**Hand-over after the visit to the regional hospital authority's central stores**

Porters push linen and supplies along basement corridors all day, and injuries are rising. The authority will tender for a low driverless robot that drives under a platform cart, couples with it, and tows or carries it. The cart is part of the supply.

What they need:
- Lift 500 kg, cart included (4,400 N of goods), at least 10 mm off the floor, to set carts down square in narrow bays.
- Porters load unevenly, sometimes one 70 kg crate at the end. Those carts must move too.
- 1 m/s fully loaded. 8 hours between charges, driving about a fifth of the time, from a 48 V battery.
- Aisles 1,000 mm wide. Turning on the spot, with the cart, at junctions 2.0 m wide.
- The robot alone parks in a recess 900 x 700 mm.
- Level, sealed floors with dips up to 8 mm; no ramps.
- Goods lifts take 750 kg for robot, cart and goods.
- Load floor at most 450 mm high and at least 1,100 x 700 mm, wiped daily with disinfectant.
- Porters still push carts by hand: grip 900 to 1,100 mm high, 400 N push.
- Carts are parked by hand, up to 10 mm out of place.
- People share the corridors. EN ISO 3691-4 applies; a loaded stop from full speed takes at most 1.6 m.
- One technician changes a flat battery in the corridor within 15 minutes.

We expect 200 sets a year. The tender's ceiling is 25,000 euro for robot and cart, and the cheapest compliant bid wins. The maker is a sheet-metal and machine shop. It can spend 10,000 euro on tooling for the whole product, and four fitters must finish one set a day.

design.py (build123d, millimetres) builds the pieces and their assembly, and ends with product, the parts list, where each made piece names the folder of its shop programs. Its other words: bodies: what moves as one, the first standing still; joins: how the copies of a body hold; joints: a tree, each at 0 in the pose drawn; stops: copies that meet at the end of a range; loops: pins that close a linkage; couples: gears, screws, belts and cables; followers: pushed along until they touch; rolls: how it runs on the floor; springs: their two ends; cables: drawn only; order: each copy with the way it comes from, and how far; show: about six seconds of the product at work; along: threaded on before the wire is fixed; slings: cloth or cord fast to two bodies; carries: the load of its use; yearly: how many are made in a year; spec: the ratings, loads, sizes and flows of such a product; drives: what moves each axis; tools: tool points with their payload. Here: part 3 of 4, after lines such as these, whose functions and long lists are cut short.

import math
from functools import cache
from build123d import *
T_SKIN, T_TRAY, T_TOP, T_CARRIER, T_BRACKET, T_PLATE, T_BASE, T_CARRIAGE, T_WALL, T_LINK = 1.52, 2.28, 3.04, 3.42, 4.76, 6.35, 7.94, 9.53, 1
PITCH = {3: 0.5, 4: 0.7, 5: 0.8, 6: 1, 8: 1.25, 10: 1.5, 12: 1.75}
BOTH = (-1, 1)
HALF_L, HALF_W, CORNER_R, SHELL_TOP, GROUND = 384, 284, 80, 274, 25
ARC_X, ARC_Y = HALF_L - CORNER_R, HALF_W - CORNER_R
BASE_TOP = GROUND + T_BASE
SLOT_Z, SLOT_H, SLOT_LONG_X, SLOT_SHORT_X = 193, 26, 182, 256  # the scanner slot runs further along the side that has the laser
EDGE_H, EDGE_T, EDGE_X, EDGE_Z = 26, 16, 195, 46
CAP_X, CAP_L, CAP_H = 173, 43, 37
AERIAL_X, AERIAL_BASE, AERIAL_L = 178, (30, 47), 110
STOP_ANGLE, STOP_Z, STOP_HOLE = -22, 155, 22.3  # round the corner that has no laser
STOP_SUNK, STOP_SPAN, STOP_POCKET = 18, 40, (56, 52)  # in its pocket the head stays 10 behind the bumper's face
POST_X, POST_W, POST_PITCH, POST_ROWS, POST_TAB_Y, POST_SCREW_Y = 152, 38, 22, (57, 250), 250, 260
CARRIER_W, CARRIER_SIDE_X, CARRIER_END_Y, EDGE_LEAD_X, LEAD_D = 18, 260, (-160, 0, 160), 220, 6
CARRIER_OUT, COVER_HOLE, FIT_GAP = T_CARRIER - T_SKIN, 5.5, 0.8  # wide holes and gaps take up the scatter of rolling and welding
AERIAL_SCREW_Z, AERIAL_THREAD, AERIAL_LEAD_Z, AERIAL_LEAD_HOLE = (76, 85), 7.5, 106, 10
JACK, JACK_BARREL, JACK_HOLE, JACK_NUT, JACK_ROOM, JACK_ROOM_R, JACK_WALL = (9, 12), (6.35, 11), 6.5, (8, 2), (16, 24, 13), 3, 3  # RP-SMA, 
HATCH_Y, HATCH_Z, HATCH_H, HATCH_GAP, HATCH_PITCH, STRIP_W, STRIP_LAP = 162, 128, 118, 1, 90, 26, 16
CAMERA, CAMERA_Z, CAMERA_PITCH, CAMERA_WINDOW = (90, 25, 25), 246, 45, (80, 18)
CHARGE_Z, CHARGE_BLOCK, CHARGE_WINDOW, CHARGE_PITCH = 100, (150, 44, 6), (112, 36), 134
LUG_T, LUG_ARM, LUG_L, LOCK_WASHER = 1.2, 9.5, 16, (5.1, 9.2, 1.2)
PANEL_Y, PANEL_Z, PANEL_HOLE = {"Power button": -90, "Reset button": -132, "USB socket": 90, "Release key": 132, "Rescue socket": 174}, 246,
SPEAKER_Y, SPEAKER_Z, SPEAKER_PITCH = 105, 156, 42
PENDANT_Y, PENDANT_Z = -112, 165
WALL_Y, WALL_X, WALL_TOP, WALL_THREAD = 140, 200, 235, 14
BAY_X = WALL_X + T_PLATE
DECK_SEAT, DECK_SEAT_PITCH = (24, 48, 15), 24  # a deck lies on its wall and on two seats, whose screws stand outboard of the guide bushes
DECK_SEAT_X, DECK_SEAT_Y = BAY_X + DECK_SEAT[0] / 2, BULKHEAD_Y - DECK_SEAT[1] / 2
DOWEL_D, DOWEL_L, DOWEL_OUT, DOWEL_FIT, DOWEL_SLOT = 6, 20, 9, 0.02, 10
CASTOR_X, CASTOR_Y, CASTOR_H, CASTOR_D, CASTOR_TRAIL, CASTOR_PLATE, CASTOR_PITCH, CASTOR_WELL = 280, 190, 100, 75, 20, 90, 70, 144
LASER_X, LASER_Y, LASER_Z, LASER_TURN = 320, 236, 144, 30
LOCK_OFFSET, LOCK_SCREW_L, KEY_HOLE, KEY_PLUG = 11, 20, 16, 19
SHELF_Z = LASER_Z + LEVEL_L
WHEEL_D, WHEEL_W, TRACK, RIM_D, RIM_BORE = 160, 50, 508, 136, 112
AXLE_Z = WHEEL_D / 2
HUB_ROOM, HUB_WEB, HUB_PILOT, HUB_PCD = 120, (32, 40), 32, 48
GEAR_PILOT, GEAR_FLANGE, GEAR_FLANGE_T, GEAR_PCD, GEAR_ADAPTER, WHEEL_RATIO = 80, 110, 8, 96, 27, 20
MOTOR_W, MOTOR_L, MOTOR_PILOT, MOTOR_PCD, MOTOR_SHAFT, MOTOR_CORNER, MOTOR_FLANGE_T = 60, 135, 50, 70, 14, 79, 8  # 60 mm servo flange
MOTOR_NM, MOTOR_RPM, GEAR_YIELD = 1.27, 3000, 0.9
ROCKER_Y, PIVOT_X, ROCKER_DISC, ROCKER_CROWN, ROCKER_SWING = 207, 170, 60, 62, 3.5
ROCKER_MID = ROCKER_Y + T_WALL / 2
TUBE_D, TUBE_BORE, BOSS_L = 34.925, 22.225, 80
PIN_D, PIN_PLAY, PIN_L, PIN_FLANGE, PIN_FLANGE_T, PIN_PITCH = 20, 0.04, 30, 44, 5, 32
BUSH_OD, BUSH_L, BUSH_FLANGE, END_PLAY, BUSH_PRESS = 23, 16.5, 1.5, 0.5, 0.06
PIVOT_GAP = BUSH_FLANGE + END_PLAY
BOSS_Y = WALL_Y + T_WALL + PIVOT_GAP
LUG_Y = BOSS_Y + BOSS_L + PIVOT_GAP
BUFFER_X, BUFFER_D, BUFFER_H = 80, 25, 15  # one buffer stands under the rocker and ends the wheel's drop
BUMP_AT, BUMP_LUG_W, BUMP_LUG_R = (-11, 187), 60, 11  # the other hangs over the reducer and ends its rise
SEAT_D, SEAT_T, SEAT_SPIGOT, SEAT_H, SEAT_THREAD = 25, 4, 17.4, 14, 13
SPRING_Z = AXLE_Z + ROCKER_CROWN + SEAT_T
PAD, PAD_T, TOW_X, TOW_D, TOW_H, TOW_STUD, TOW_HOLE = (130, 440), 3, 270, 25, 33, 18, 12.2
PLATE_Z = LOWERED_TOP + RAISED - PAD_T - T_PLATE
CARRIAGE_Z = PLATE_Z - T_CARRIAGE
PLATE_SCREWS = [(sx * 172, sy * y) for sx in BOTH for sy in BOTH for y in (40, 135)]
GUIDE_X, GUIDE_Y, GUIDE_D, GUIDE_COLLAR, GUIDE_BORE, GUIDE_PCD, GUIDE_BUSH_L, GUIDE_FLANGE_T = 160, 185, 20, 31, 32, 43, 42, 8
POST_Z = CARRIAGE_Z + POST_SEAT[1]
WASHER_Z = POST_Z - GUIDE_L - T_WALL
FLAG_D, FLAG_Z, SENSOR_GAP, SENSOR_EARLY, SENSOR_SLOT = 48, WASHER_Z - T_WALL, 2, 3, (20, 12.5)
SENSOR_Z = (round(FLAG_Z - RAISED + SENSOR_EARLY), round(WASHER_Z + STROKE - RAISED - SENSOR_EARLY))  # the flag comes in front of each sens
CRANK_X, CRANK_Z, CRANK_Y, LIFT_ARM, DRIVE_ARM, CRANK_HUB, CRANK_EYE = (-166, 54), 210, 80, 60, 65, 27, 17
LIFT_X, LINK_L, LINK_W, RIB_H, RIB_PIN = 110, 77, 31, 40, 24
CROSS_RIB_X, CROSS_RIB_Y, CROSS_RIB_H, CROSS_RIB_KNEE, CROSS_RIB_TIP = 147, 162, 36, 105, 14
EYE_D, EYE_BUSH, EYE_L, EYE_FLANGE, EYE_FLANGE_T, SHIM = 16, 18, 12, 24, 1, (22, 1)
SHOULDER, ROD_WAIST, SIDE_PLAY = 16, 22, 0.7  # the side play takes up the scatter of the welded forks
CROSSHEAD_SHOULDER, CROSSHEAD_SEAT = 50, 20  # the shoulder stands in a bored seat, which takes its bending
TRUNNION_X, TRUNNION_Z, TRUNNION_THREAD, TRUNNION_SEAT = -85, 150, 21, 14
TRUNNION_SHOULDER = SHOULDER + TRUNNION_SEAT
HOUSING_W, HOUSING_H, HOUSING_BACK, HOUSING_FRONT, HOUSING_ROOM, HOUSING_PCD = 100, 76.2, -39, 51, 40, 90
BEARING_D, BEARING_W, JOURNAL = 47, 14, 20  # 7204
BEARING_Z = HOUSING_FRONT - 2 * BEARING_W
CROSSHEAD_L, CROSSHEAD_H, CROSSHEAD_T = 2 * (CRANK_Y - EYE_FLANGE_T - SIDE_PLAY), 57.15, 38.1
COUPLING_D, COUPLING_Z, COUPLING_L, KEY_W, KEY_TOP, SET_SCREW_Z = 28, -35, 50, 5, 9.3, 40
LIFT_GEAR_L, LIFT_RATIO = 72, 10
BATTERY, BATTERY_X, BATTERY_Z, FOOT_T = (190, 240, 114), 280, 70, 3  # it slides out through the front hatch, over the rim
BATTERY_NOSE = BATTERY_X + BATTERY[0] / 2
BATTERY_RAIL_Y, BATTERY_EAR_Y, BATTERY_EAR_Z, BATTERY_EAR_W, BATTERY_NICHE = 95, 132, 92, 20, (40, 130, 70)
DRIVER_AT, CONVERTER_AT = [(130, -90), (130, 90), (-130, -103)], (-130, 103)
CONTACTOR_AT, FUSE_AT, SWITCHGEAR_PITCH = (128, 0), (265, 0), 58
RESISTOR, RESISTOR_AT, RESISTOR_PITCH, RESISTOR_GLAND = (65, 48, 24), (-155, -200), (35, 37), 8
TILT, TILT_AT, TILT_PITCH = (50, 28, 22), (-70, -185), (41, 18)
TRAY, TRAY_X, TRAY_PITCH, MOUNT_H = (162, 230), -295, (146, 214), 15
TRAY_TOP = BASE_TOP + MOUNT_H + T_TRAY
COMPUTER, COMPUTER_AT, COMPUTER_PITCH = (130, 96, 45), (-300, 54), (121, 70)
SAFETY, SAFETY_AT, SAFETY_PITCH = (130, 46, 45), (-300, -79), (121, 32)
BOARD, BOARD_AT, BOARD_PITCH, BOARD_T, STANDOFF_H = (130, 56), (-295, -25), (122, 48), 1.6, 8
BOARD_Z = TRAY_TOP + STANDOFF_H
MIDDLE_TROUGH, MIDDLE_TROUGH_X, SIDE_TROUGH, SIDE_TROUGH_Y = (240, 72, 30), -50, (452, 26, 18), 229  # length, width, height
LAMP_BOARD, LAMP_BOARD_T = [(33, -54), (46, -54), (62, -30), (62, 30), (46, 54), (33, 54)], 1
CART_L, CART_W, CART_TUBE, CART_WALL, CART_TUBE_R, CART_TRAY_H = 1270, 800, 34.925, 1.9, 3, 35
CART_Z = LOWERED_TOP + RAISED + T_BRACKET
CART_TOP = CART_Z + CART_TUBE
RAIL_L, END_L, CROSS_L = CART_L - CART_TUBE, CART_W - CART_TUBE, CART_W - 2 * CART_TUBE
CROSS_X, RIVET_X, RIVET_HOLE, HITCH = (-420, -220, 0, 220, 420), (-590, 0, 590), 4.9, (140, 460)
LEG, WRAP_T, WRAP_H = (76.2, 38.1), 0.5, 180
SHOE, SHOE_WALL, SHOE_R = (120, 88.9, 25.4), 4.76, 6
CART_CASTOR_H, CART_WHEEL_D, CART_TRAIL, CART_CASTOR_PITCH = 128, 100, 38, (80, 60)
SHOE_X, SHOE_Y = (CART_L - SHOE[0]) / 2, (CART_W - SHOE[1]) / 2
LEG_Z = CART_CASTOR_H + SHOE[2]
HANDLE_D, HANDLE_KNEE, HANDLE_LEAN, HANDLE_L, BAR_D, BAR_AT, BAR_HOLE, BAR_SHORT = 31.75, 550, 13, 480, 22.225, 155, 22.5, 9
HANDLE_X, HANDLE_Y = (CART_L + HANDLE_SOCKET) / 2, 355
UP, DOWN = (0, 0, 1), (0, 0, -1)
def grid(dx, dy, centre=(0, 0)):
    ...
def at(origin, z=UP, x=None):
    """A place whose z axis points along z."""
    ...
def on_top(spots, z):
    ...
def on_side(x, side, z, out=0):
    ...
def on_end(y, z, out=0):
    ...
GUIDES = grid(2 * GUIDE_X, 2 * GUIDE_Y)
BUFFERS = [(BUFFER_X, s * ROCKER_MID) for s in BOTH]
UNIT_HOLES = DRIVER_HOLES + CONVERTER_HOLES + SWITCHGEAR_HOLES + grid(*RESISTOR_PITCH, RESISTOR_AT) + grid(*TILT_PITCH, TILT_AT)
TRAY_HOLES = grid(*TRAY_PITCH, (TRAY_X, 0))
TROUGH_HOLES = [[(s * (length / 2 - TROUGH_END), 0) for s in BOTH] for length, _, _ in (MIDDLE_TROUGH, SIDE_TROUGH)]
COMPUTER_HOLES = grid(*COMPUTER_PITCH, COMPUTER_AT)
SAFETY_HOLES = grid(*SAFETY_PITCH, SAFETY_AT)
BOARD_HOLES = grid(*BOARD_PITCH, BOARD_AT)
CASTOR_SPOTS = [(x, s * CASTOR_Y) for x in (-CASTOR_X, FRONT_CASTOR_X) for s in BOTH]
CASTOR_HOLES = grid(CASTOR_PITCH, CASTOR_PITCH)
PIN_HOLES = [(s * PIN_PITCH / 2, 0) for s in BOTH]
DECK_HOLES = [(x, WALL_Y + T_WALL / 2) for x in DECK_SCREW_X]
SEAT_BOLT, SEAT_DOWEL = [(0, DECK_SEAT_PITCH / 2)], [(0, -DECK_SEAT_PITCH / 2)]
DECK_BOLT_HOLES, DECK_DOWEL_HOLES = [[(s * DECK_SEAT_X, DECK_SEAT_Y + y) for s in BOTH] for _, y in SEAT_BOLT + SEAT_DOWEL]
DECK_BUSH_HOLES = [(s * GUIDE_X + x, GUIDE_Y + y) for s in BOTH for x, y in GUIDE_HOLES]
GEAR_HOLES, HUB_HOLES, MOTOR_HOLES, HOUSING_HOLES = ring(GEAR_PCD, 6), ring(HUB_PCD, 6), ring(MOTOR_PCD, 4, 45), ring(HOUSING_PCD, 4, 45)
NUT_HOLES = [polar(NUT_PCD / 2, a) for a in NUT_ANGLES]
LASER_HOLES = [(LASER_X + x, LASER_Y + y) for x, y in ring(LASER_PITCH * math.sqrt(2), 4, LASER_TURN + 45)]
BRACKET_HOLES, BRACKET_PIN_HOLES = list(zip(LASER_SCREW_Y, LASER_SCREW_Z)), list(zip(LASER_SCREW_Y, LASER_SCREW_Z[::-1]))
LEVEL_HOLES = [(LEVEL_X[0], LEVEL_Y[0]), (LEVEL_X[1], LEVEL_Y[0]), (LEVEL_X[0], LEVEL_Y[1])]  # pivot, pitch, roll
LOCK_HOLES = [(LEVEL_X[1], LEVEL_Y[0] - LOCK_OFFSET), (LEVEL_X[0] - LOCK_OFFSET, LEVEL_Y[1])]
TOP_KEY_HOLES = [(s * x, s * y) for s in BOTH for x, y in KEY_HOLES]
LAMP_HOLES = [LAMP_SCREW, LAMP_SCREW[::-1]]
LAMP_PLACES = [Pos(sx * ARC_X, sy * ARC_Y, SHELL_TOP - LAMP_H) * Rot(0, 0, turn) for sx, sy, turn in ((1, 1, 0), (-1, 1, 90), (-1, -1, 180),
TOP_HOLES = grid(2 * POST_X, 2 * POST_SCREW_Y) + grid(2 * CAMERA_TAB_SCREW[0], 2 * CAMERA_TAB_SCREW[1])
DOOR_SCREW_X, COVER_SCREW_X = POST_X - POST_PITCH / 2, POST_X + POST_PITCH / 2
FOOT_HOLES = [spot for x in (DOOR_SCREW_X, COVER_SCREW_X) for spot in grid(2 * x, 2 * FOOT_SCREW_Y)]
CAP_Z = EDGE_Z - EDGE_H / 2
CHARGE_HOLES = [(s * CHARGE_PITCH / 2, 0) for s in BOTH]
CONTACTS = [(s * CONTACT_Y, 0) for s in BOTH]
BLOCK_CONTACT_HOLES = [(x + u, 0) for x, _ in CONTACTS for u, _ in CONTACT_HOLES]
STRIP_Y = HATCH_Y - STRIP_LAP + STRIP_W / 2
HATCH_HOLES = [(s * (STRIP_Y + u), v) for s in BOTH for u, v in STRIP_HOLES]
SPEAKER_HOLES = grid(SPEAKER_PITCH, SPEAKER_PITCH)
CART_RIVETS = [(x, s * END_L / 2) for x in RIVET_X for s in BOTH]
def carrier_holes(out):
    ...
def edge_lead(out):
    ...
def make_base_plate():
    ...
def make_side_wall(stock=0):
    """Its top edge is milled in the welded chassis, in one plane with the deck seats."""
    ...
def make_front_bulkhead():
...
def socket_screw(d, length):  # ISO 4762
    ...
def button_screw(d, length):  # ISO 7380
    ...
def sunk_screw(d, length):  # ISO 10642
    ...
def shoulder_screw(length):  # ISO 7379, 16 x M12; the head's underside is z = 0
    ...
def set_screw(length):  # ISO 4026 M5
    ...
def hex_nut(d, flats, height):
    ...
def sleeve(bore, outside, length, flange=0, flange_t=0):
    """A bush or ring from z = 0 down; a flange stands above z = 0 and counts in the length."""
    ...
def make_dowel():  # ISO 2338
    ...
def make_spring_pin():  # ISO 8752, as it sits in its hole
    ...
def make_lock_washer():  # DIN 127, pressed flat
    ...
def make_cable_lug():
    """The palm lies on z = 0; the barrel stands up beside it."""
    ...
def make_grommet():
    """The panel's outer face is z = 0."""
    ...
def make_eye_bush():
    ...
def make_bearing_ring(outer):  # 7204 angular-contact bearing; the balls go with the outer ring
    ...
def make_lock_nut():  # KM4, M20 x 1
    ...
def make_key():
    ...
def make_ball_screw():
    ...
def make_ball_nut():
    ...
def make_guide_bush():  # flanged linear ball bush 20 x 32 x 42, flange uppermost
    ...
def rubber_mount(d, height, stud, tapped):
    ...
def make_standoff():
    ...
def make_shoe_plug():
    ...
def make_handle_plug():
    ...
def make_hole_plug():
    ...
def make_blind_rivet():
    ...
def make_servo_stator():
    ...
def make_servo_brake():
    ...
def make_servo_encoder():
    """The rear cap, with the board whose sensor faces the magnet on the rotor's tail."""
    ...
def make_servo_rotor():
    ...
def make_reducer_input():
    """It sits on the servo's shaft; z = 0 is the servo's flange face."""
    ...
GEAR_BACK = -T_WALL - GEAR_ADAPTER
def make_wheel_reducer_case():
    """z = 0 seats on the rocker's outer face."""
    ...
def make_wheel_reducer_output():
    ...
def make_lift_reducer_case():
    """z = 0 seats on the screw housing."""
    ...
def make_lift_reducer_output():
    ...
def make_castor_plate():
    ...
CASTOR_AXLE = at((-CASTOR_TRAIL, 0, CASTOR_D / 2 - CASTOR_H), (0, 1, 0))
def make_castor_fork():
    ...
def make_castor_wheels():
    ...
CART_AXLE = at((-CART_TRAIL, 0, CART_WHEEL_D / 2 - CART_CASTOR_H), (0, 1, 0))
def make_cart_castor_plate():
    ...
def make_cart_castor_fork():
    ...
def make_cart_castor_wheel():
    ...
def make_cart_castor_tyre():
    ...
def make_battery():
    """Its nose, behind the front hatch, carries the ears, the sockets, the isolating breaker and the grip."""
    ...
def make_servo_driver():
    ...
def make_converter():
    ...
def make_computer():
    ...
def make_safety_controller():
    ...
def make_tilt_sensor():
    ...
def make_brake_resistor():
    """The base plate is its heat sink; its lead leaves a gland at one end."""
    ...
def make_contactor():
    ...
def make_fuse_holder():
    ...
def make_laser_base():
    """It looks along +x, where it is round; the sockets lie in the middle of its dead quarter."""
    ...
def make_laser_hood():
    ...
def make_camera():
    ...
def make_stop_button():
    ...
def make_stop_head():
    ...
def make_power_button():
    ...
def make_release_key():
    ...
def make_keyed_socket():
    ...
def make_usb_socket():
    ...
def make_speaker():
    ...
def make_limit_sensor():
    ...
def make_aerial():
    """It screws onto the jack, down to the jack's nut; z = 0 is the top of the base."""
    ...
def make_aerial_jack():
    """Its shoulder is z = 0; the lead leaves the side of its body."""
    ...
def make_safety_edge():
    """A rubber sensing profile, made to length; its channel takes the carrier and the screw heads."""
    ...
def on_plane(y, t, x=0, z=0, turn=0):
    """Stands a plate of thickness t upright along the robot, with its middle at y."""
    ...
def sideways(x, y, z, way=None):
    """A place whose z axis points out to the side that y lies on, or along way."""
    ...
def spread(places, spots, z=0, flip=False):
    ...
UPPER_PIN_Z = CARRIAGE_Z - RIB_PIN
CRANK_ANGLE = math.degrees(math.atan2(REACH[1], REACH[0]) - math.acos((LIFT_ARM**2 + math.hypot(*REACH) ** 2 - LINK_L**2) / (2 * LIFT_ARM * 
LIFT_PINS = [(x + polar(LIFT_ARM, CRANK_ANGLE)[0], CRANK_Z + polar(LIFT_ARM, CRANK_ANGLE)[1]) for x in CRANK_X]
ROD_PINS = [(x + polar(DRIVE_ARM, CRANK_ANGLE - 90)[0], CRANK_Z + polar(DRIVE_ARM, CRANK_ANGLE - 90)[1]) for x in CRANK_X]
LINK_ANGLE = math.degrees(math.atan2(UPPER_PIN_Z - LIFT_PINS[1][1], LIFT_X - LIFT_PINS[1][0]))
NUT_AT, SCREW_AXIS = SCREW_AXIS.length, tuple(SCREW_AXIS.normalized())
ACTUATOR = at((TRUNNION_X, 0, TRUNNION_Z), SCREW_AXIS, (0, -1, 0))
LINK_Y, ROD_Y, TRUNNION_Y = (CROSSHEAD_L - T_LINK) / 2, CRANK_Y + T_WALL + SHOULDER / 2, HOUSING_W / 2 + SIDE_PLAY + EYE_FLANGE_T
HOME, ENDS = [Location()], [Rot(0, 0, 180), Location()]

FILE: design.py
REAR, FRONT = ENDS[:1], ENDS[1:]
DECKS = [end * Pos(0, 0, WALL_TOP) for end in ENDS]
WHEEL_GEARS = [sideways(0, s * (ROCKER_Y + T_WALL), AXLE_Z) for s in BOTH]
WHEELS = [sideways(0, s * (TRACK - WHEEL_W) / 2, AXLE_Z) for s in BOTH]
LIFT_GEAR = ACTUATOR * Pos(0, 0, HOUSING_BACK)
MOTORS = [gear * Pos(0, 0, GEAR_BACK) for gear in WHEEL_GEARS] + [LIFT_GEAR * Pos(0, 0, -LIFT_GEAR_L)]
NUT = ACTUATOR * Pos(0, 0, NUT_AT - CROSSHEAD_T / 2)
CASTORS = on_top(CASTOR_SPOTS, CASTOR_H)
CRANK_PINS = [sideways(x, s * (WALL_Y + T_WALL), CRANK_Z) for s in BOTH for x in CRANK_X]
ROCKER_PINS = [sideways(PIVOT_X, s * WALL_Y, AXLE_Z, -s) for s in BOTH]
BUMPED = Pos(PIVOT_X, 0, AXLE_Z) * Rot(0, ROCKER_SWING, 0) * Pos(-PIVOT_X, 0)  # the axle at the top of its travel; the buffers' lugs lean with it
BUMP_LUGS = [BUMPED * Pos(BUMP_AT[0], s * BUMP_AT[1], MOTOR_W / 2 + BUFFER_H) * Rot(0, 0, 180 * (s < 0)) for s in BOTH]
DECK_SEATS = [Pos(x, y, WALL_TOP - DECK_SEAT[2]) * Rot(0, 0, 180 * (y < 0)) for x, y in grid(2 * DECK_SEAT_X, 2 * DECK_SEAT_Y)]
FLAGGED = GUIDES[1]  # the rear left post carries the sensors' flag
TROUGHS = [Pos(MIDDLE_TROUGH_X, 0, BASE_TOP), *[deck * Pos(0, SIDE_TROUGH_Y, T_WALL) for deck in DECKS]]
SEATS = [place for s in BOTH for place in (Pos(0, s * ROCKER_MID, AXLE_Z + ROCKER_CROWN), at((0, s * ROCKER_MID, WALL_TOP), DOWN))]
CART_CASTORS = on_top(grid(2 * SHOE_X, 2 * SHOE_Y), CART_CASTOR_H)
LEGS = grid(CART_L - LEG[0], CART_W - LEG[1])
LEANING = Pos(HANDLE_X, 0, HANDLE_KNEE) * Rot(0, HANDLE_LEAN, 0)
HATCHES = [end * on_end(0, HATCH_Z, -T_SKIN) for end in ENDS]
CHARGER = [REAR[0] * on_end(0, CHARGE_Z, -T_SKIN)]
SPEAKER = [REAR[0] * on_end(-SPEAKER_Y, SPEAKER_Z)]
PANEL = {name: [REAR[0] * on_end(-y, PANEL_Z)] for name, y in PANEL_Y.items()}
PENDANT = [REAR[0] * on_end(-PENDANT_Y, PENDANT_Z)]
STOPS = [end * Pos(ARC_X, -ARC_Y, STOP_Z) * Rot(0, 0, STOP_ANGLE) * at((CORNER_R - STOP_SUNK, 0, 0), (1, 0, 0)) for end in ENDS]
LASERS = [end * Pos(LASER_X, LASER_Y, LASER_Z) * Rot(0, 0, LASER_TURN) for end in ENDS]
BATTERY_EARS = [at((BATTERY_NOSE, s * BATTERY_EAR_Y, BATTERY_EAR_Z), (1, 0, 0)) for s in BOTH]
CAPS = [at((sx * CAP_X, sy * HALF_W, CAP_Z + CAP_H / 2), (0, sy, 0), (-sy, 0, 0)) for sx in BOTH for sy in BOTH]
AERIAL_FOOT = on_side(AERIAL_X, -1, AERIAL_MID)
SENSOR_TIP = -GUIDE_X - FLAG_D / 2 - SENSOR_GAP

PLACES = {
    "Base plate": [Pos(0, 0, GROUND)],
    "Side wall": [on_plane(s * (WALL_Y + T_WALL / 2), T_WALL) for s in BOTH],
    "Front bulkhead": [at((WALL_X, 0, 0), (1, 0, 0))],
    "Rear bulkhead": [REAR[0] * at((WALL_X, 0, 0), (1, 0, 0))],
    "Rocker lug": [on_plane(s * (LUG_Y + T_WALL / 2), T_WALL, PIVOT_X, AXLE_Z) for s in BOTH],
    "Buffer lug": BUMP_LUGS,
    "Trunnion lug": [on_plane(s * (TRUNNION_Y + T_WALL / 2), T_WALL, TRUNNION_X, TRUNNION_Z) for s in BOTH],
    "Castor bridge": [Pos(-CASTOR_X, s * CASTOR_Y) for s in BOTH],
    "Rim": ENDS,
    "Door post": [end * Pos(s * POST_X, 0) for end in ENDS for s in BOTH],
    "Foot screw": spread(HOME, FOOT_HOLES, GROUND, True),
    "Deck seat": DECK_SEATS,
    "Battery rail": [on_plane(s * BATTERY_RAIL_Y, T_PLATE) for s in BOTH],
    "Battery post": spread(BATTERY_EARS, [(0, 0)], -FOOT_T - T_PLATE),
    "Guide deck": DECKS,
    "Deck dowel": spread(DECK_SEATS, SEAT_DOWEL, DECK_SEAT[2] + DOWEL_OUT - DOWEL_L),
    "Deck bolt": spread(DECKS, DECK_BOLT_HOLES, T_WALL),
    "Deck screw": spread(DECKS, DECK_HOLES, T_WALL),
    "Guide bush": on_top(GUIDES, WALL_TOP + T_WALL),
    "Guide bush screw": spread(DECKS, DECK_BUSH_HOLES, T_WALL + GUIDE_FLANGE_T - 5.1),
    "Rocker": [on_plane(s * ROCKER_MID, T_WALL, 0, AXLE_Z) for s in BOTH],
    "Rocker boss": [sideways(PIVOT_X, s * (BOSS_Y + BOSS_L / 2), AXLE_Z) for s in BOTH],
    "Castor pad": CASTORS[2:],
    "Rocker bush": [sideways(PIVOT_X, s * y, AXLE_Z, s * way) for s in BOTH for y, way in ((BOSS_Y, -1), (BOSS_Y + BOSS_L, 1))],
    "Rocker pin": ROCKER_PINS,
    "Pivot pin": CRANK_PINS,
    "Pin screw": spread(ROCKER_PINS + CRANK_PINS, PIN_HOLES, PIN_FLANGE_T),
    "Buffer": on_top(BUFFERS, BASE_TOP) + spread(BUMP_LUGS, [(0, 0)], 0, True),
    "Spring seat": SEATS,
    "Seat screw": spread(SEATS, [(0, 0)], SEAT_H),
    "Rocker spring": [Pos(0, s * ROCKER_MID, SPRING_Z) for s in BOTH],
    "Castor plate": CASTORS,
    "Castor fork": CASTORS,
    "Castor wheels": [place * CASTOR_AXLE for place in CASTORS],
    "Castor screw": spread(CASTORS, CASTOR_HOLES, -6, True),
    "Wheel reducer case": WHEEL_GEARS,
    "Wheel reducer output": WHEEL_GEARS,
    "Wheel reducer input": MOTORS[:2],
    "Reducer screw": spread(WHEEL_GEARS, GEAR_HOLES, GEAR_FLANGE_T),
    "Servo stator": MOTORS,
    "Servo brake": MOTORS,
    "Servo encoder": MOTORS,
    "Servo rotor": MOTORS,
    "Servo screw": spread(MOTORS, MOTOR_HOLES, -MOTOR_FLANGE_T, True),
    "Wheel hub": WHEELS,
    "Tread": WHEELS,
    "Wheel screw": spread(WHEELS, HUB_HOLES, HUB_WEB[1]),
    "Screw housing": [ACTUATOR],
    "Bearing cap": [ACTUATOR * Pos(0, 0, HOUSING_FRONT)],
    "Cap screw": spread([ACTUATOR], HOUSING_HOLES, HOUSING_FRONT + T_PLATE),
    "Bearing outer ring": [ACTUATOR * Pos(0, 0, BEARING_Z + k * BEARING_W) for k in (0, 1)],
    "Bearing inner ring": [ACTUATOR * Pos(0, 0, BEARING_Z + k * BEARING_W) for k in (0, 1)],
    "Lock nut": [ACTUATOR * Pos(0, 0, BEARING_Z - 6)],
    "Ball screw": [ACTUATOR],
    "Key": [ACTUATOR],
    "Coupling": [ACTUATOR * Pos(0, 0, COUPLING_Z)],
    "Set screw": [ACTUATOR * at((-MOTOR_SHAFT / 2 - 6, 0, COUPLING_Z + SET_SCREW_Z), (-1, 0, 0))],
    "Ball nut": [NUT],
    "Nut screw": spread([NUT], NUT_HOLES, -10, True),
    "Crosshead": [ACTUATOR * Pos(0, 0, NUT_AT)],
    "Lift reducer case": [LIFT_GEAR],
    "Lift reducer output": [LIFT_GEAR],
    "Lift reducer input": MOTORS[2:],
    "Lift reducer screw": spread([LIFT_GEAR], HOUSING_HOLES, -GEAR_FLANGE_T, True),
    "Trunnion bush": [sideways(TRUNNION_X, s * TRUNNION_Y, TRUNNION_Z, -s) for s in BOTH],
    "Trunnion screw": [sideways(TRUNNION_X, s * (HOUSING_W / 2 + SHOULDER), TRUNNION_Z) for s in BOTH],
    "Crank tube": [sideways(x, 0, CRANK_Z, 1) for x in CRANK_X],
    "Crank bush": [sideways(x, s * (WALL_Y - PIVOT_GAP), CRANK_Z) for x in CRANK_X for s in BOTH],
    "Follower crank": [on_plane(s * (CRANK_Y + T_WALL / 2), T_WALL, CRANK_X[0], CRANK_Z, CRANK_ANGLE) for s in BOTH],
    "Drive crank": [on_plane(s * (CRANK_Y + T_WALL / 2), T_WALL, CRANK_X[1], CRANK_Z, CRANK_ANGLE) for s in BOTH],
    "Crosshead bush": [sideways(ROD_PINS[1][0], s * CRANK_Y, ROD_PINS[1][1], -s) for s in BOTH],
    "Crosshead screw": [sideways(ROD_PINS[1][0], s * (CROSSHEAD_L / 2 - CROSSHEAD_SEAT + CROSSHEAD_SHOULDER), ROD_PINS[1][1]) for s in BOTH],
    "Coupling rod": [on_plane(s * ROD_Y, T_WALL, *ROD_PINS[0]) for s in BOTH],
    "Rod bush": [sideways(x, s * (ROD_Y - T_WALL / 2), z, -s) for s in BOTH for x, z in ROD_PINS],
    "Rod screw": [sideways(ROD_PINS[0][0], s * (ROD_Y + SHOULDER / 2), ROD_PINS[0][1]) for s in BOTH],
    "Rod screw nut": [sideways(ROD_PINS[0][0], s * CRANK_Y, ROD_PINS[0][1], -s) for s in BOTH],
    "Lift link": [on_plane(s * LINK_Y, T_LINK, x, z, LINK_ANGLE) for x, z in LIFT_PINS for s in BOTH],
    "Arm bush": [sideways(x, s * CRANK_Y, z, -s) for x, z in LIFT_PINS for s in BOTH],
    "Rib bush": [sideways(end * LIFT_X, s * CRANK_Y, UPPER_PIN_Z, -s) for s in BOTH for end in BOTH],
    "Lower link screw": [sideways(x, s * (CROSSHEAD_L / 2 + SHOULDER), z) for x, z in LIFT_PINS for s in BOTH],
    "Upper link screw": [sideways(end * LIFT_X, s * (CROSSHEAD_L / 2 + SHOULDER), UPPER_PIN_Z) for end in BOTH for s in BOTH],
    "Carriage": [Pos(0, 0, CARRIAGE_Z)],
    "Carriage rib": [on_plane(s * (CRANK_Y + T_WALL / 2), T_WALL, 0, CARRIAGE_Z) for s in BOTH],
    "Cross rib": [end * at((CROSS_RIB_X, 0, CARRIAGE_Z), (1, 0, 0)) for end in ENDS],

    "Guide post": on_top(GUIDES, POST_Z),
    "Post screw": on_top(GUIDES, PLATE_Z),
    "Stop washer": on_top(GUIDES, WASHER_Z),
    "Washer screw": spread(HOME, [spot for spot in GUIDES if spot != FLAGGED], WASHER_Z, True),
    "Sensor flag": on_top([FLAGGED], FLAG_Z),
    "Flag screw": spread(HOME, [FLAGGED], FLAG_Z, True),
    "Top plate": [Pos(0, 0, PLATE_Z)],
    "Plate screw": on_top(PLATE_SCREWS, PLATE_Z + T_PLATE),
    "Skirt": HOME,
    "Pad": [Pos(s * TOW_X, 0, PLATE_Z + T_PLATE) for s in BOTH],
    "Tow pin": [Pos(s * TOW_X, 0, PLATE_Z + T_PLATE) for s in BOTH],
    "Tow pin nut": [at((s * TOW_X, 0, PLATE_Z), DOWN) for s in BOTH],
    "Limit sensor": [at((SENSOR_TIP, GUIDE_Y, z), (-1, 0, 0)) for z in SENSOR_Z],
    "Sensor nut": [at((x, GUIDE_Y, z), (way, 0, 0)) for x, way in ((-BAY_X, -1), (-WALL_X, 1)) for z in SENSOR_Z],
    "Battery": [Pos(BATTERY_X, 0, BATTERY_Z)],
    "Battery screw": BATTERY_EARS,
    "Middle trough": TROUGHS[:1],
    "Side trough": TROUGHS[1:],
    "Trough screw": spread(TROUGHS[:1], TROUGH_HOLES[0], T_SKIN) + spread(TROUGHS[1:], TROUGH_HOLES[1], T_SKIN),
    "Servo driver": on_top(DRIVER_AT, BASE_TOP),
    "Converter": on_top([CONVERTER_AT], BASE_TOP),
    "Contactor": on_top([CONTACTOR_AT], BASE_TOP),
    "Fuse holder": on_top([FUSE_AT], BASE_TOP),
    "Brake resistor": on_top([RESISTOR_AT], BASE_TOP),
    "Tilt sensor": on_top([TILT_AT], BASE_TOP),
    "Unit screw": on_top(UNIT_HOLES, BASE_TOP + FOOT_T),
    "Tray mount": on_top(TRAY_HOLES, BASE_TOP),
    "Electronics tray": [Pos(0, 0, BASE_TOP + MOUNT_H)],
    "Tray screw": on_top(TRAY_HOLES, TRAY_TOP),
    "Computer": on_top([COMPUTER_AT], TRAY_TOP),
    "Safety controller": on_top([SAFETY_AT], TRAY_TOP),
    "Computer screw": on_top(COMPUTER_HOLES + SAFETY_HOLES, TRAY_TOP + FOOT_T),
    "Computer nut": spread(HOME, COMPUTER_HOLES + SAFETY_HOLES, TRAY_TOP - T_TRAY, True),
    "Standoff": on_top(BOARD_HOLES, TRAY_TOP),
    "Standoff nut": spread(HOME, BOARD_HOLES, TRAY_TOP - T_TRAY, True),
    "Control board": on_top([BOARD_AT], BOARD_Z),
    "Board screw": on_top(BOARD_HOLES, BOARD_Z + BOARD_T),
    "Laser bracket": ENDS,
    "Bracket pin": [end * place for end in ENDS for place in flange_holes(BRACKET_PIN_HOLES)],
    "Bracket screw": [end * place for end in ENDS for place in flange_holes(BRACKET_HOLES)],
    "Laser plate": [end * Pos(0, 0, LASER_Z - T_BRACKET) for end in ENDS],
    "Levelling spring": spread(ENDS, LEVEL_HOLES, LASER_Z),
    "Levelling screw": spread(ENDS, LEVEL_HOLES, SHELF_Z + T_PLATE),
    "Lock screw": spread(ENDS, LOCK_HOLES, LASER_Z + LOCK_SCREW_L),
    "Laser base": LASERS,
    "Laser hood": LASERS,
    "Laser screw": spread(ENDS, LASER_HOLES, LASER_Z - T_BRACKET, True),
    "Front cover": FRONT,
    "Rear cover": REAR,
    "Slot floor": [end * Pos(0, 0, SLOT_Z - T_SKIN) for end in ENDS],
    "Slot wall": [end * Pos(0, 0, SLOT_Z) for end in ENDS],
    "Slot roof": [end * Pos(0, 0, SLOT_Z + SLOT_H) for end in ENDS],
    "Camera bracket": ENDS,
    "Camera": [end * at((CAMERA_BACK, 0, CAMERA_Z), (1, 0, 0)) for end in ENDS],
    "Camera screw": [end * place for end in ENDS for place in CAMERA_HOLES],
    "Hatch strip": [end * on_end(s * STRIP_Y, HATCH_Z, -T_SKIN - T_CARRIER) * Rot(0, 0, 180 * (s < 0)) for end in ENDS for s in BOTH],
    "Rear hatch": HATCHES[:1],
    "Front hatch": HATCHES[1:],
    "Hatch screw": spread(HATCHES, HATCH_HOLES, T_SKIN),
    "Stop pocket": spread(STOPS, [(0, 0)], -T_SKIN),
    "Stop button": STOPS,
    "Stop head": STOPS,
    **PANEL,
    "Pendant socket": PENDANT,
    "Panel nut": spread(STOPS + sum(PANEL.values(), []) + PENDANT, [(0, 0)], -T_SKIN, True),
    "Speaker": spread(SPEAKER, [(0, 0)], -T_SKIN),
    "Speaker screw": spread(SPEAKER, SPEAKER_HOLES),
    "Speaker nut": spread(SPEAKER, SPEAKER_HOLES, -T_SKIN - 2, True),
    "Charge block": spread(CHARGER, [(0, 0)], -CHARGE_BLOCK[2]),
    "Charge contact": spread(CHARGER, CONTACTS),
    "Contact screw": spread(CHARGER, BLOCK_CONTACT_HOLES, -CHARGE_BLOCK[2], True),
    "Cable lug": spread(CHARGER, CONTACTS, 0, True),
    "Lock washer": spread(CHARGER, CONTACTS, -LUG_T, True),
    "Terminal screw": spread(CHARGER, CONTACTS, -LUG_T - LOCK_WASHER[2], True),
    "Block screw": spread(CHARGER, CHARGE_HOLES, T_SKIN),
    "Block nut": spread(CHARGER, CHARGE_HOLES, -CHARGE_BLOCK[2], True),
    "Aerial base": [AERIAL_FOOT],
    "Aerial jack": [AERIAL_FOOT * AERIAL_TOP * Pos(0, 0, -JACK_WALL)],
    "Jack nut": [AERIAL_FOOT * AERIAL_TOP],
    "Aerial": [AERIAL_FOOT * AERIAL_TOP],
    "Aerial screw": [AERIAL_FOOT * place * Pos(0, 0, T_SKIN) for place in AERIAL_BASE_HOLES],
    "Aerial grommet": [on_side(AERIAL_X, -1, AERIAL_LEAD_Z)],
    "Cable bush": spread([end * place for end in ENDS for place in edge_lead(-T_SKIN - T_BRACKET)], [(0, 0)], 0, True),
    "Cover screw": [on_side(sx * COVER_SCREW_X, sy, POST_ROWS[1]) for sx in BOTH for sy in BOTH],
    "Edge carrier": ENDS,
    "Carrier screw": [end * place for end in ENDS for place in carrier_holes(CARRIER_OUT)],
    "Safety edge": ENDS,
    "Edge cap": CAPS,
    "Edge cap screw": spread(CAPS, CAP_HOLES, EDGE_T - CAP_SINK[1]),
    "Door": [on_plane(s * (HALF_W - T_SKIN / 2), T_SKIN) for s in BOTH],
    "Door screw": [on_side(x, s, z) for s in BOTH for x, z in DOOR_HOLES],
    "Top cover": [Pos(0, 0, SHELL_TOP)],
    "Top screw": on_top(TOP_HOLES, SHELL_TOP + T_TOP),
    "Hole plug": on_top(TOP_KEY_HOLES, SHELL_TOP + T_TOP),
    "Lamp lens": LAMP_PLACES,
    "Lamp board": [place * Pos(0, 0, -LAMP_BOARD_T) * Rot(0, 0, 45) for place in LAMP_PLACES],
    "Lamp screw": spread(LAMP_PLACES, LAMP_HOLES, -LAMP_BOARD_T, True),
    "Cart rail": [at((s * RAIL_L / 2, s * END_L / 2, CART_Z + CART_TUBE / 2), (-s, 0, 0), (0, s, 0)) for s in BOTH],
    "Cart end": [at((s * RAIL_L / 2, s * END_L / 2, CART_Z + CART_TUBE / 2), (0, -s, 0), (s, 0, 0)) for s in BOTH],
    "Cart cross": [at((x, CROSS_L / 2, CART_Z + CART_TUBE / 2), (0, -1, 0)) for x in CROSS_X],
    "Hitch plate": [Pos(s * TOW_X, 0, CART_Z - T_BRACKET) for s in BOTH],
    "Hitch socket": [Pos(s * TOW_X, 0, CART_Z - T_BRACKET) for s in BOTH],
    "Cart leg": on_top(LEGS, LEG_Z),
    "Leg wrap": [Pos(x, y, LEG_Z + 4) * Rot(0, 0, 180 * (y > 0)) for x, y in LEGS],
    "Cart shoe": [place * at((-SHOE[0] / 2, 0, SHOE[2] / 2), (1, 0, 0)) for place in CART_CASTORS],
    "Shoe plug": [place * at((s * SHOE[0] / 2, 0, SHOE[2] / 2), (s, 0, 0)) for place in CART_CASTORS for s in BOTH],
    "Cart castor plate": CART_CASTORS,
    "Cart castor fork": CART_CASTORS,
    "Cart castor wheel": [place * CART_AXLE for place in CART_CASTORS],
    "Cart castor tyre": [place * CART_AXLE for place in CART_CASTORS],
    "Cart castor screw": spread(CART_CASTORS, grid(*CART_CASTOR_PITCH), -3, True),
    "Nut bar": spread(CART_CASTORS, [(s * CART_CASTOR_PITCH[0] / 2, 0) for s in BOTH], SHOE_WALL),
    "Cart tray": [Pos(0, 0, CART_TOP)],
    "Tray rivet": on_top(CART_RIVETS, CART_TOP + T_SKIN),
    "Handle socket": [Pos(HANDLE_X, s * HANDLE_Y, CART_Z) for s in BOTH],
    "Handle foot": [Pos(HANDLE_X, s * HANDLE_Y, CART_Z) for s in BOTH],
    "Handle plug": [at((HANDLE_X, s * HANDLE_Y, CART_Z), DOWN) for s in BOTH],
    "Right handle post": [LEANING * Pos(0, -HANDLE_Y)],
    "Left handle post": [LEANING * Pos(0, HANDLE_Y)],
    "Handle grip": [LEANING * at((0, -HANDLE_Y, HANDLE_L), (0, 1, 0), (0, 0, 1))],
    "Handle bar": [LEANING * at((0, BAR_SHORT - HANDLE_Y, BAR_AT), (0, 1, 0))],
}
SHIMMED = ("Lower link screw", "Upper link screw", "Rod screw", "Crosshead screw")  # a shim under each head sets the eye's end play
PLACES["Shim ring"] = [place for name in SHIMMED for place in PLACES[name]]


def copies(name, piece):
    return [place * piece for place in PLACES[name]]


if __name__ == "__main__":
    assembly = Compound(children=[
        *copies("Base plate", make_base_plate()),  # Base plate
        *copies("Side wall", make_side_wall()),  # Side wall
        *copies("Front bulkhead", make_front_bulkhead()),  # Front bulkhead
        *copies("Rear bulkhead", make_rear_bulkhead()),  # Rear bulkhead
        *copies("Rocker lug", make_rocker_lug()),  # Rocker lug
        *copies("Buffer lug", make_buffer_lug()),  # Buffer lug
        *copies("Trunnion lug", make_trunnion_lug()),  # Trunnion lug
        *copies("Castor bridge", make_castor_bridge()),  # Castor bridge
        *copies("Rim", make_rim()),  # Rim
        *copies("Door post", make_door_post()),  # Door post
        *copies("Foot screw", sunk_screw(5, 16)),  # Foot screw
        *copies("Deck seat", make_deck_seat()),  # Deck seat
        *copies("Battery rail", make_battery_rail()),  # Battery rail
        *copies("Battery post", make_battery_post()),  # Battery post
        *copies("Guide deck", make_guide_deck()),  # Guide deck
        *copies("Deck dowel", make_dowel()),  # Deck dowel
        *copies("Deck bolt", socket_screw(8, 25)),  # Deck bolt
        *copies("Deck screw", socket_screw(6, 25)),  # Deck screw
        *copies("Guide bush", make_guide_bush()),  # Guide bush
        *copies("Guide bush screw", socket_screw(5, 12)),  # Guide bush screw
        *copies("Rocker", make_rocker()),  # Rocker
        *copies("Rocker boss", make_rocker_boss()),  # Rocker boss
        *copies("Castor pad", make_castor_pad()),  # Castor pad
        *copies("Rocker bush", sleeve(PIN_D, BUSH_OD + BUSH_PRESS, BUSH_L, 30, BUSH_FLANGE)),  # Rocker bush
        *copies("Rocker pin", make_rocker_pin()),  # Rocker pin
        *copies("Pivot pin", make_pivot_pin()),  # Pivot pin
        *copies("Pin screw", socket_screw(5, 16)),  # Pin screw
        *copies("Buffer", rubber_mount(BUFFER_D, BUFFER_H, 6, False)),  # Buffer
        *copies("Spring seat", make_spring_seat()),  # Spring seat
        *copies("Seat screw", socket_screw(6, 25)),  # Seat screw
        *copies("Rocker spring", make_rocker_spring()),  # Rocker spring
        *copies("Castor plate", make_castor_plate()),  # Castor plate
        *copies("Castor fork", make_castor_fork()),  # Castor fork
        *copies("Castor wheels", make_castor_wheels()),  # Castor wheels
        *copies("Castor screw", socket_screw(8, 16)),  # Castor screw
        *copies("Wheel reducer case", make_wheel_reducer_case()),  # Wheel reducer case
        *copies("Wheel reducer output", make_wheel_reducer_output()),  # Wheel reducer output
        *copies("Wheel reducer input", make_reducer_input()),  # Wheel reducer input
        *copies("Reducer screw", socket_screw(8, 20)),  # Reducer screw
        *copies("Servo stator", make_servo_stator()),  # Servo stator
        *copies("Servo brake", make_servo_brake()),  # Servo brake
        *copies("Servo encoder", make_servo_encoder()),  # Servo encoder
        *copies("Servo rotor", make_servo_rotor()),  # Servo rotor
        *copies("Servo screw", socket_screw(5, 16)),  # Servo screw
        *copies("Wheel hub", make_wheel_hub()),  # Wheel hub
        *copies("Tread", make_tread()),  # Tread
        *copies("Wheel screw", socket_screw(6, 20)),  # Wheel screw
        *copies("Screw housing", make_screw_housing()),  # Screw housing
        *copies("Bearing cap", make_bearing_cap()),  # Bearing cap
        *copies("Cap screw", socket_screw(6, 16)),  # Cap screw
        *copies("Bearing outer ring", make_bearing_ring(True)),  # Bearing outer ring
        *copies("Bearing inner ring", make_bearing_ring(False)),  # Bearing inner ring
        *copies("Lock nut", make_lock_nut()),  # Lock nut
        *copies("Ball screw", make_ball_screw()),  # Ball screw
        *copies("Key", make_key()),  # Key
        *copies("Coupling", make_coupling()),  # Coupling
        *copies("Set screw", set_screw(6)),  # Set screw
        *copies("Ball nut", make_ball_nut()),  # Ball nut
        *copies("Nut screw", socket_screw(6, 20)),  # Nut screw
        *copies("Crosshead", make_crosshead()),  # Crosshead
        *copies("Lift reducer case", make_lift_reducer_case()),  # Lift reducer case
        *copies("Lift reducer output", make_lift_reducer_output()),  # Lift reducer output
        *copies("Lift reducer input", make_reducer_input()),  # Lift reducer input
        *copies("Lift reducer screw", socket_screw(6, 20)),  # Lift reducer screw
        *copies("Trunnion bush", make_eye_bush()),  # Trunnion bush
        *copies("Trunnion screw", shoulder_screw(TRUNNION_SHOULDER)),  # Trunnion screw
        *copies("Crank tube", make_crank_tube()),  # Crank tube
        *copies("Crank bush", sleeve(PIN_D, BUSH_OD + BUSH_PRESS, BUSH_L, 30, BUSH_FLANGE)),  # Crank bush
        *copies("Follower crank", make_follower_crank()),  # Follower crank
        *copies("Drive crank", make_drive_crank()),  # Drive crank
        *copies("Crosshead bush", make_eye_bush()),  # Crosshead bush
        *copies("Crosshead screw", shoulder_screw(CROSSHEAD_SHOULDER)),  # Crosshead screw
        *copies("Coupling rod", make_coupling_rod()),  # Coupling rod
        *copies("Rod bush", make_eye_bush()),  # Rod bush
        *copies("Rod screw", shoulder_screw(SHOULDER)),  # Rod screw
        *copies("Rod screw nut", hex_nut(12, 18, 6)),  # Rod screw nut
        *copies("Shim ring", sleeve(EYE_D + 0.05, *SHIM)),  # Shim ring
        *copies("Lift link", make_lift_link()),  # Lift link
        *copies("Arm bush", make_eye_bush()),  # Arm bush
        *copies("Rib bush", make_eye_bush()),  # Rib bush
        *copies("Lower link screw", shoulder_screw(SHOULDER)),  # Lower link screw
        *copies("Upper link screw", shoulder_screw(SHOULDER)),  # Upper link screw
        *copies("Carriage", make_carriage()),  # Carriage
        *copies("Carriage rib", make_carriage_rib()),  # Carriage rib
        *copies("Cross rib", make_cross_rib()),  # Cross rib
        *copies("Guide post", make_guide_post()),  # Guide post
        *copies("Post screw", button_screw(8, 20)),  # Post screw
        *copies("Stop washer", make_stop_washer()),  # Stop washer
        *copies("Washer screw", socket_screw(8, 25)),  # Washer screw
        *copies("Sensor flag", make_sensor_flag()),  # Sensor flag
        *copies("Flag screw", socket_screw(8, 35)),  # Flag screw
        *copies("Top plate", make_top_plate()),  # Top plate
        *copies("Plate screw", sunk_screw(6, 16)),  # Plate screw
        *copies("Skirt", make_skirt()),  # Skirt
        *copies("Pad", make_pad()),  # Pad
        *copies("Tow pin", make_tow_pin()),  # Tow pin
        *copies("Tow pin nut", hex_nut(12, 18, 10.8)),  # Tow pin nut
        *copies("Limit sensor", make_limit_sensor()),  # Limit sensor
        *copies("Sensor nut", hex_nut(12, 15, 2.5)),  # Sensor nut
        *copies("Battery", make_battery()),  # Battery
        *copies("Battery screw", socket_screw(6, 10)),  # Battery screw
        *copies("Middle trough", make_middle_trough()),  # Middle trough
        *copies("Side trough", make_side_trough()),  # Side trough
        *copies("Trough screw", button_screw(4, 8)),  # Trough screw
        *copies("Servo driver", make_servo_driver()),  # Servo driver
        *copies("Converter", make_converter()),  # Converter
        *copies("Contactor", make_contactor()),  # Contactor
        *copies("Fuse holder", make_fuse_holder()),  # Fuse holder
        *copies("Brake resistor", make_brake_resistor()),  # Brake resistor
        *copies("Tilt sensor", make_tilt_sensor()),  # Tilt sensor
        *copies("Unit screw", socket_screw(4, 10)),  # Unit screw
        *copies("Tray mount", rubber_mount(15, MOUNT_H, 4, True)),  # Tray mount
        *copies("Electronics tray", make_electronics_tray()),  # Electronics tray
        *copies("Tray screw", socket_screw(4, 8)),  # Tray screw
        *copies("Computer", make_computer()),  # Computer
        *copies("Safety controller", make_safety_controller()),  # Safety controller
        *copies("Computer screw", socket_screw(4, 10)),  # Computer screw
        *copies("Computer nut", hex_nut(4, 7, 3.2)),  # Computer nut
        *copies("Standoff", make_standoff()),  # Standoff
        *copies("Standoff nut", hex_nut(3, 5.5, 2.4)),  # Standoff nut
        *copies("Control board", make_control_board()),  # Control board
        *copies("Board screw", socket_screw(3, 6)),  # Board screw
        *copies("Laser bracket", make_laser_bracket()),  # Laser bracket
        *copies("Bracket pin", make_spring_pin()),  # Bracket pin
        *copies("Bracket screw", socket_screw(6, 12)),  # Bracket screw
        *copies("Laser plate", make_laser_plate()),  # Laser plate
        *copies("Levelling spring", make_levelling_spring()),  # Levelling spring
        *copies("Levelling screw", sunk_screw(5, 30)),  # Levelling screw
        *copies("Lock screw", set_screw(LOCK_SCREW_L)),  # Lock screw
        *copies("Laser base", make_laser_base()),  # Laser base
        *copies("Laser hood", make_laser_hood()),  # Laser hood
        *copies("Laser screw", sunk_screw(5, 12)),  # Laser screw
        *copies("Front cover", make_front_cover()),  # Front cover
        *copies("Rear cover", make_rear_cover()),  # Rear cover
        *copies("Slot floor", make_slot_floor()),  # Slot floor
        *copies("Slot wall", make_slot_wall()),  # Slot wall
        *copies("Slot roof", make_slot_roof()),  # Slot roof
        *copies("Camera bracket", make_camera_bracket()),  # Camera bracket
        *copies("Camera", make_camera()),  # Camera
        *copies("Camera screw", socket_screw(3, 10)),  # Camera screw
        *copies("Hatch strip", make_hatch_strip()),  # Hatch strip
        *copies("Rear hatch", make_rear_hatch()),  # Rear hatch
        *copies("Front hatch", make_front_hatch()),  # Front hatch
        *copies("Hatch screw", button_screw(4, 6)),  # Hatch screw
        *copies("Stop pocket", make_stop_pocket()),  # Stop pocket
        *copies("Stop button", make_stop_button()),  # Stop button
        *copies("Stop head", make_stop_head()),  # Stop head
        *copies("Power button", make_power_button()),  # Power button
        *copies("Reset button", make_power_button()),  # Reset button
        *copies("Release key", make_release_key()),  # Release key
        *copies("Rescue socket", make_keyed_socket()),  # Rescue socket
        *copies("USB socket", make_usb_socket()),  # USB socket
        *copies("Pendant socket", make_keyed_socket()),  # Pendant socket
        *copies("Panel nut", hex_nut(22, 27, 4)),  # Panel nut
        *copies("Speaker", make_speaker()),  # Speaker
        *copies("Speaker screw", button_screw(3, 8)),  # Speaker screw
        *copies("Speaker nut", hex_nut(3, 5.5, 2.4)),  # Speaker nut
        *copies("Charge block", make_charge_block()),  # Charge block
        *copies("Charge contact", make_charge_contact()),  # Charge contact
        *copies("Contact screw", socket_screw(4, 10)),  # Contact screw
        *copies("Cable lug", make_cable_lug()),  # Cable lug
        *copies("Lock washer", make_lock_washer()),  # Lock washer
        *copies("Terminal screw", socket_screw(5, 8)),  # Terminal screw
        *copies("Block screw", button_screw(4, 12)),  # Block screw
        *copies("Block nut", hex_nut(4, 7, 3.2)),  # Block nut
        *copies("Aerial base", make_aerial_base()),  # Aerial base
        *copies("Aerial jack", make_aerial_jack()),  # Aerial jack
        *copies("Jack nut", hex_nut(JACK_BARREL[0], *JACK_NUT)),  # Jack nut
        *copies("Aerial", make_aerial()),  # Aerial
        *copies("Aerial screw", button_screw(4, 8)),  # Aerial screw
        *copies("Aerial grommet", make_grommet()),  # Aerial grommet
        *copies("Cable bush", sleeve(4, LEAD_D + 0.08, 9, 9, 1)),  # Cable bush
        *copies("Cover screw", button_screw(4, 8)),  # Cover screw
        *copies("Edge carrier", make_edge_carrier()),  # Edge carrier
        *copies("Carrier screw", button_screw(4, 8)),  # Carrier screw
        *copies("Safety edge", make_safety_edge()),  # Safety edge
        *copies("Edge cap", make_edge_cap()),  # Edge cap
        *copies("Edge cap screw", socket_screw(4, 16)),  # Edge cap screw
        *copies("Door", make_door()),  # Door
        *copies("Door screw", button_screw(4, 8)),  # Door screw
        *copies("Top cover", make_top_cover()),  # Top cover
        *copies("Top screw", button_screw(4, 8)),  # Top screw
        *copies("Hole plug", make_hole_plug()),  # Hole plug
        *copies("Lamp lens", make_lamp_lens()),  # Lamp lens
        *copies("Lamp board", make_lamp_board()),  # Lamp board
        *copies("Lamp screw", button_screw(3, 16)),  # Lamp screw
        *copies("Cart rail", make_cart_rail()),  # Cart rail
        *copies("Cart end", make_cart_end()),  # Cart end
        *copies("Cart cross", make_cart_cross()),  # Cart cross
        *copies("Hitch plate", make_hitch_plate()),  # Hitch plate
        *copies("Hitch socket", make_hitch_socket()),  # Hitch socket
        *copies("Cart leg", make_cart_leg()),  # Cart leg
        *copies("Leg wrap", make_leg_wrap()),  # Leg wrap
        *copies("Cart shoe", make_cart_shoe()),  # Cart shoe
        *copies("Shoe plug", make_shoe_plug()),  # Shoe plug
        *copies("Cart castor plate", make_cart_castor_plate()),  # Cart castor plate
        *copies("Cart castor fork", make_cart_castor_fork()),  # Cart castor fork
        *copies("Cart castor wheel", make_cart_castor_wheel()),  # Cart castor wheel
        *copies("Cart castor tyre", make_cart_castor_tyre()),  # Cart castor tyre
        *copies("Cart castor screw", socket_screw(8, 16)),  # Cart castor screw
        *copies("Nut bar", make_nut_bar()),  # Nut bar
        *copies("Cart tray", make_cart_tray()),  # Cart tray
        *copies("Tray rivet", make_blind_rivet()),  # Tray rivet
        *copies("Handle socket", make_handle_socket()),  # Handle socket
        *copies("Handle foot", make_handle_foot()),  # Handle foot
        *copies("Handle plug", make_handle_plug()),  # Handle plug
        *copies("Right handle post", make_right_handle_post()),  # Right handle post
        *copies("Left handle post", make_left_handle_post()),  # Left handle post
        *copies("Handle grip", make_handle_grip()),  # Handle grip
        *copies("Handle bar", make_handle_bar()),  # Handle bar
    ])


# ================================================================ the product
def every(*names):
    return [f"{name}-{k + 1}" for name in names for k in range(len(PLACES[name]))]


def share(k, of, *names):
    """The k-th of so many equal shares of each piece's copies."""
    return [copy for name in names for n in [len(PLACES[name]) // of] for copy in every(name)[k * n:(k + 1) * n]]


def one(name, k=0):
    return f"{name}-{k + 1}"


def made(name, material, finish, **more):
    return {name: {"folder": name.lower().replace(" ", "_"), "material": material, "finish": finish, **more}}


def bought(name, what, material=None, finish=None, grams=None, threads=None):
    entry = {"bought": what, "material": material, "finish": finish, "grams": grams, "threads": threads}
    return {name: {key: value for key, value in entry.items() if value}}


def thread(male, d, z0, z1, spots=((0, 0),), pitch=None):
    return [{"male": male, "d": d, "pitch": pitch or PITCH[d], "from": [x, y, z0], "to": [x, y, z1]} for x, y in spots]


STEEL, SHEET, DARK, WHITE, BLACK, ZINC, BLUE, YELLOW = "mild steel S235", "steel DC01", "#303236 paint", "#ecece8 paint", "black paint", "zinc steel", "#4a8fbd paint", "#cfc21c paint"
SERVO = f"AC servo motor 48 V 400 W {MOTOR_RPM} rpm {MOTOR_NM} N m, 60 mm flange, with 24 V spring brake for emergency stops of 200 J, two-channel multi-turn absolute magnetic encoder and keyed sockets"
WHEEL_GEAR = "planetary wheel reducer 20:1, 60 mm input, 5 kN on its two sealed bearings"
LIFT_GEARBOX = "planetary reducer 10:1, size 60, keyed 14 mm output"
BALL_SCREW = "ball screw and nut 25 x 5, thread 150 long, 16.9 kN"
# The rear castors lead static charge to the floor; their screws bond them to bare threads in the chassis.
CASTOR = "twin-wheel AGV castor 75 mm, antistatic polyurethane, under 10 megohm from plate to floor, plate 90 x 90, 300 kg"
CART_CASTOR = "braked trolley castor, 100 mm grey tread, 100 x 85 top plate, 200 kg"
LASER = "safety laser scanner 270 degrees, type 3, PL d, 3 m protective field, 24 V 4 W, with a pair of OSSD outputs, 8 field sets chosen by three antivalent pairs of inputs, and Ethernet"
STOP = "emergency stop button 22 mm, low 32 mm head, twist release, 2 NC"
PANEL_THREAD = thread(True, 22, -13, -0.5, pitch=1)
STUD, SMA_PITCH = T_BASE - 0.4, round(25.4 / 36, 2)

PIECES = {}

for names, material, finish in (
        (("Base plate", "Side wall", "Front bulkhead", "Rear bulkhead", "Rocker lug", "Buffer lug", "Trunnion lug", "Castor bridge", "Rim", "Door post",
          "Deck seat", "Battery rail", "Battery post"), STEEL, DARK),
        (("Guide deck", "Laser bracket", "Laser plate", "Rocker", "Rocker boss", "Castor pad", "Crank tube", "Drive crank", "Follower crank", "Lift link", "Coupling rod", "Bearing cap", "Stop washer",
          "Sensor flag", "Carriage", "Carriage rib", "Cross rib", "Nut bar"), STEEL, ZINC),
        (("Pivot pin", "Rocker pin", "Guide post"), "steel C45", "ground steel"),
        (("Tow pin",), "steel C45", "bright steel"),
        (("Screw housing", "Crosshead", "Coupling", "Spring seat"), "steel C45", "blackened steel"),
        (("Wheel hub",), "aluminium 6061-T6", "aluminium"),
        (("Aerial base",), "aluminium 6061-T6", BLACK),
        (("Electronics tray", "Edge carrier", "Middle trough", "Side trough"), "aluminium 5052-H32", "aluminium"),
        (("Top plate", "Top cover"), STEEL, BLACK),
        (("Front cover", "Rear cover", "Slot roof", "Camera bracket", "Door", "Front hatch", "Rear hatch", "Hatch strip", "Stop pocket"), SHEET, WHITE),
        (("Slot floor", "Slot wall"), SHEET, "#77787a paint"),
        (("Tread", "Pad"), "rubber NBR", "black rubber"),
        (("Edge cap", "Charge block"), "acetal (POM)", "black plastic"),
        (("Charge contact",), "copper", "nickel"),
        (("Lamp lens",), "acrylic", "#2f8cff plastic"),
        (("Rocker spring", "Levelling spring"), "spring steel", "blackened steel"),
        (("Control board", "Lamp board"), "FR4", "green"),
        (("Cart rail", "Cart end", "Cart cross"), "structural steel S355", BLUE),
        (("Hitch plate", "Hitch socket", "Cart leg", "Cart shoe"), STEEL, BLUE),
        (("Handle socket", "Handle foot", "Right handle post", "Left handle post", "Handle grip", "Handle bar"), STEEL, YELLOW),
        (("Cart tray",), "stainless steel 304", "stainless steel")):
    for name in names:
        PIECES |= made(name, material, finish)
PIECES |= made("Leg wrap", "PET", "white plastic", flexible=True)
for standard, names in {
        "ISO4762 M3x6": ["Board screw"], "ISO4762 M3x10": ["Camera screw"], "ISO4762 M4x8": ["Tray screw"], "ISO4762 M4x10": ["Unit screw", "Computer screw", "Contact screw"],
        "ISO4762 M4x16": ["Edge cap screw"], "ISO4762 M5x8": ["Terminal screw"], "ISO4762 M5x12": ["Guide bush screw"], "ISO4762 M5x16": ["Pin screw", "Servo screw"],
        "ISO4762 M6x10": ["Battery screw"], "ISO4762 M6x12": ["Bracket screw"], "ISO4762 M6x16": ["Cap screw"], "ISO4762 M6x20": ["Wheel screw", "Nut screw", "Lift reducer screw"],
        "ISO4762 M6x25": ["Deck screw", "Seat screw"], "ISO4762 M8x16": ["Castor screw", "Cart castor screw"], "ISO4762 M8x25": ["Washer screw", "Deck bolt"], "ISO4762 M8x20": ["Reducer screw"],
        "ISO4762 M8x35": ["Flag screw"], "ISO2338 6x20": ["Deck dowel"], "ISO7380 M4x6": ["Hatch screw"],
        "ISO7380 M3x8": ["Speaker screw"], "ISO7380 M3x16": ["Lamp screw"], "ISO7380 M4x8": ["Aerial screw", "Cover screw", "Carrier screw", "Door screw", "Top screw", "Trough screw"],
        "ISO7380 M4x12": ["Block screw"], "ISO10642 M6x16": ["Plate screw"], "ISO7380 M8x20": ["Post screw"], "ISO4026 M5x6": ["Set screw"],
        "ISO10642 M5x12": ["Laser screw"], "ISO10642 M5x16": ["Foot screw"], "ISO10642 M5x30": ["Levelling screw"], "ISO4026 M5x20": ["Lock screw"],
        "ISO4032 M3": ["Speaker nut", "Standoff nut"], "ISO4032 M4": ["Block nut", "Computer nut"], "ISO4032 M12": ["Tow pin nut"]}.items():
    for name in names:
        PIECES |= bought(name, standard, finish="white paint" if name in ("Cover screw", "Door screw", "Hatch screw") else "blackened steel" if name in ("Top screw", "Edge cap screw", "Plate screw") else None)
for name, length in (("Trunnion screw", TRUNNION_SHOULDER), ("Rod screw", SHOULDER), ("Lower link screw", SHOULDER), ("Upper link screw", SHOULDER), ("Crosshead screw", CROSSHEAD_SHOULDER)):
    PIECES |= bought(name, f"hexagon socket shoulder screw ISO 7379 16 x {length}, M12", "alloy steel", "blackened steel", round(46 + 1.6 * length), thread(True, 12, -length - 3, -length - 18))
for name in ("Trunnion bush", "Crosshead bush", "Arm bush", "Rib bush", "Rod bush"):
    PIECES |= bought(name, "flanged composite bush 16 x 18 x 12, flange 24", "steel with bronze and PTFE lining", "bronze", 7)
for name in ("Rocker bush", "Crank bush"):
    PIECES |= bought(name, "flanged composite bush 20 x 23 x 16.5, flange 30", "steel with bronze and PTFE lining", "bronze", 16)
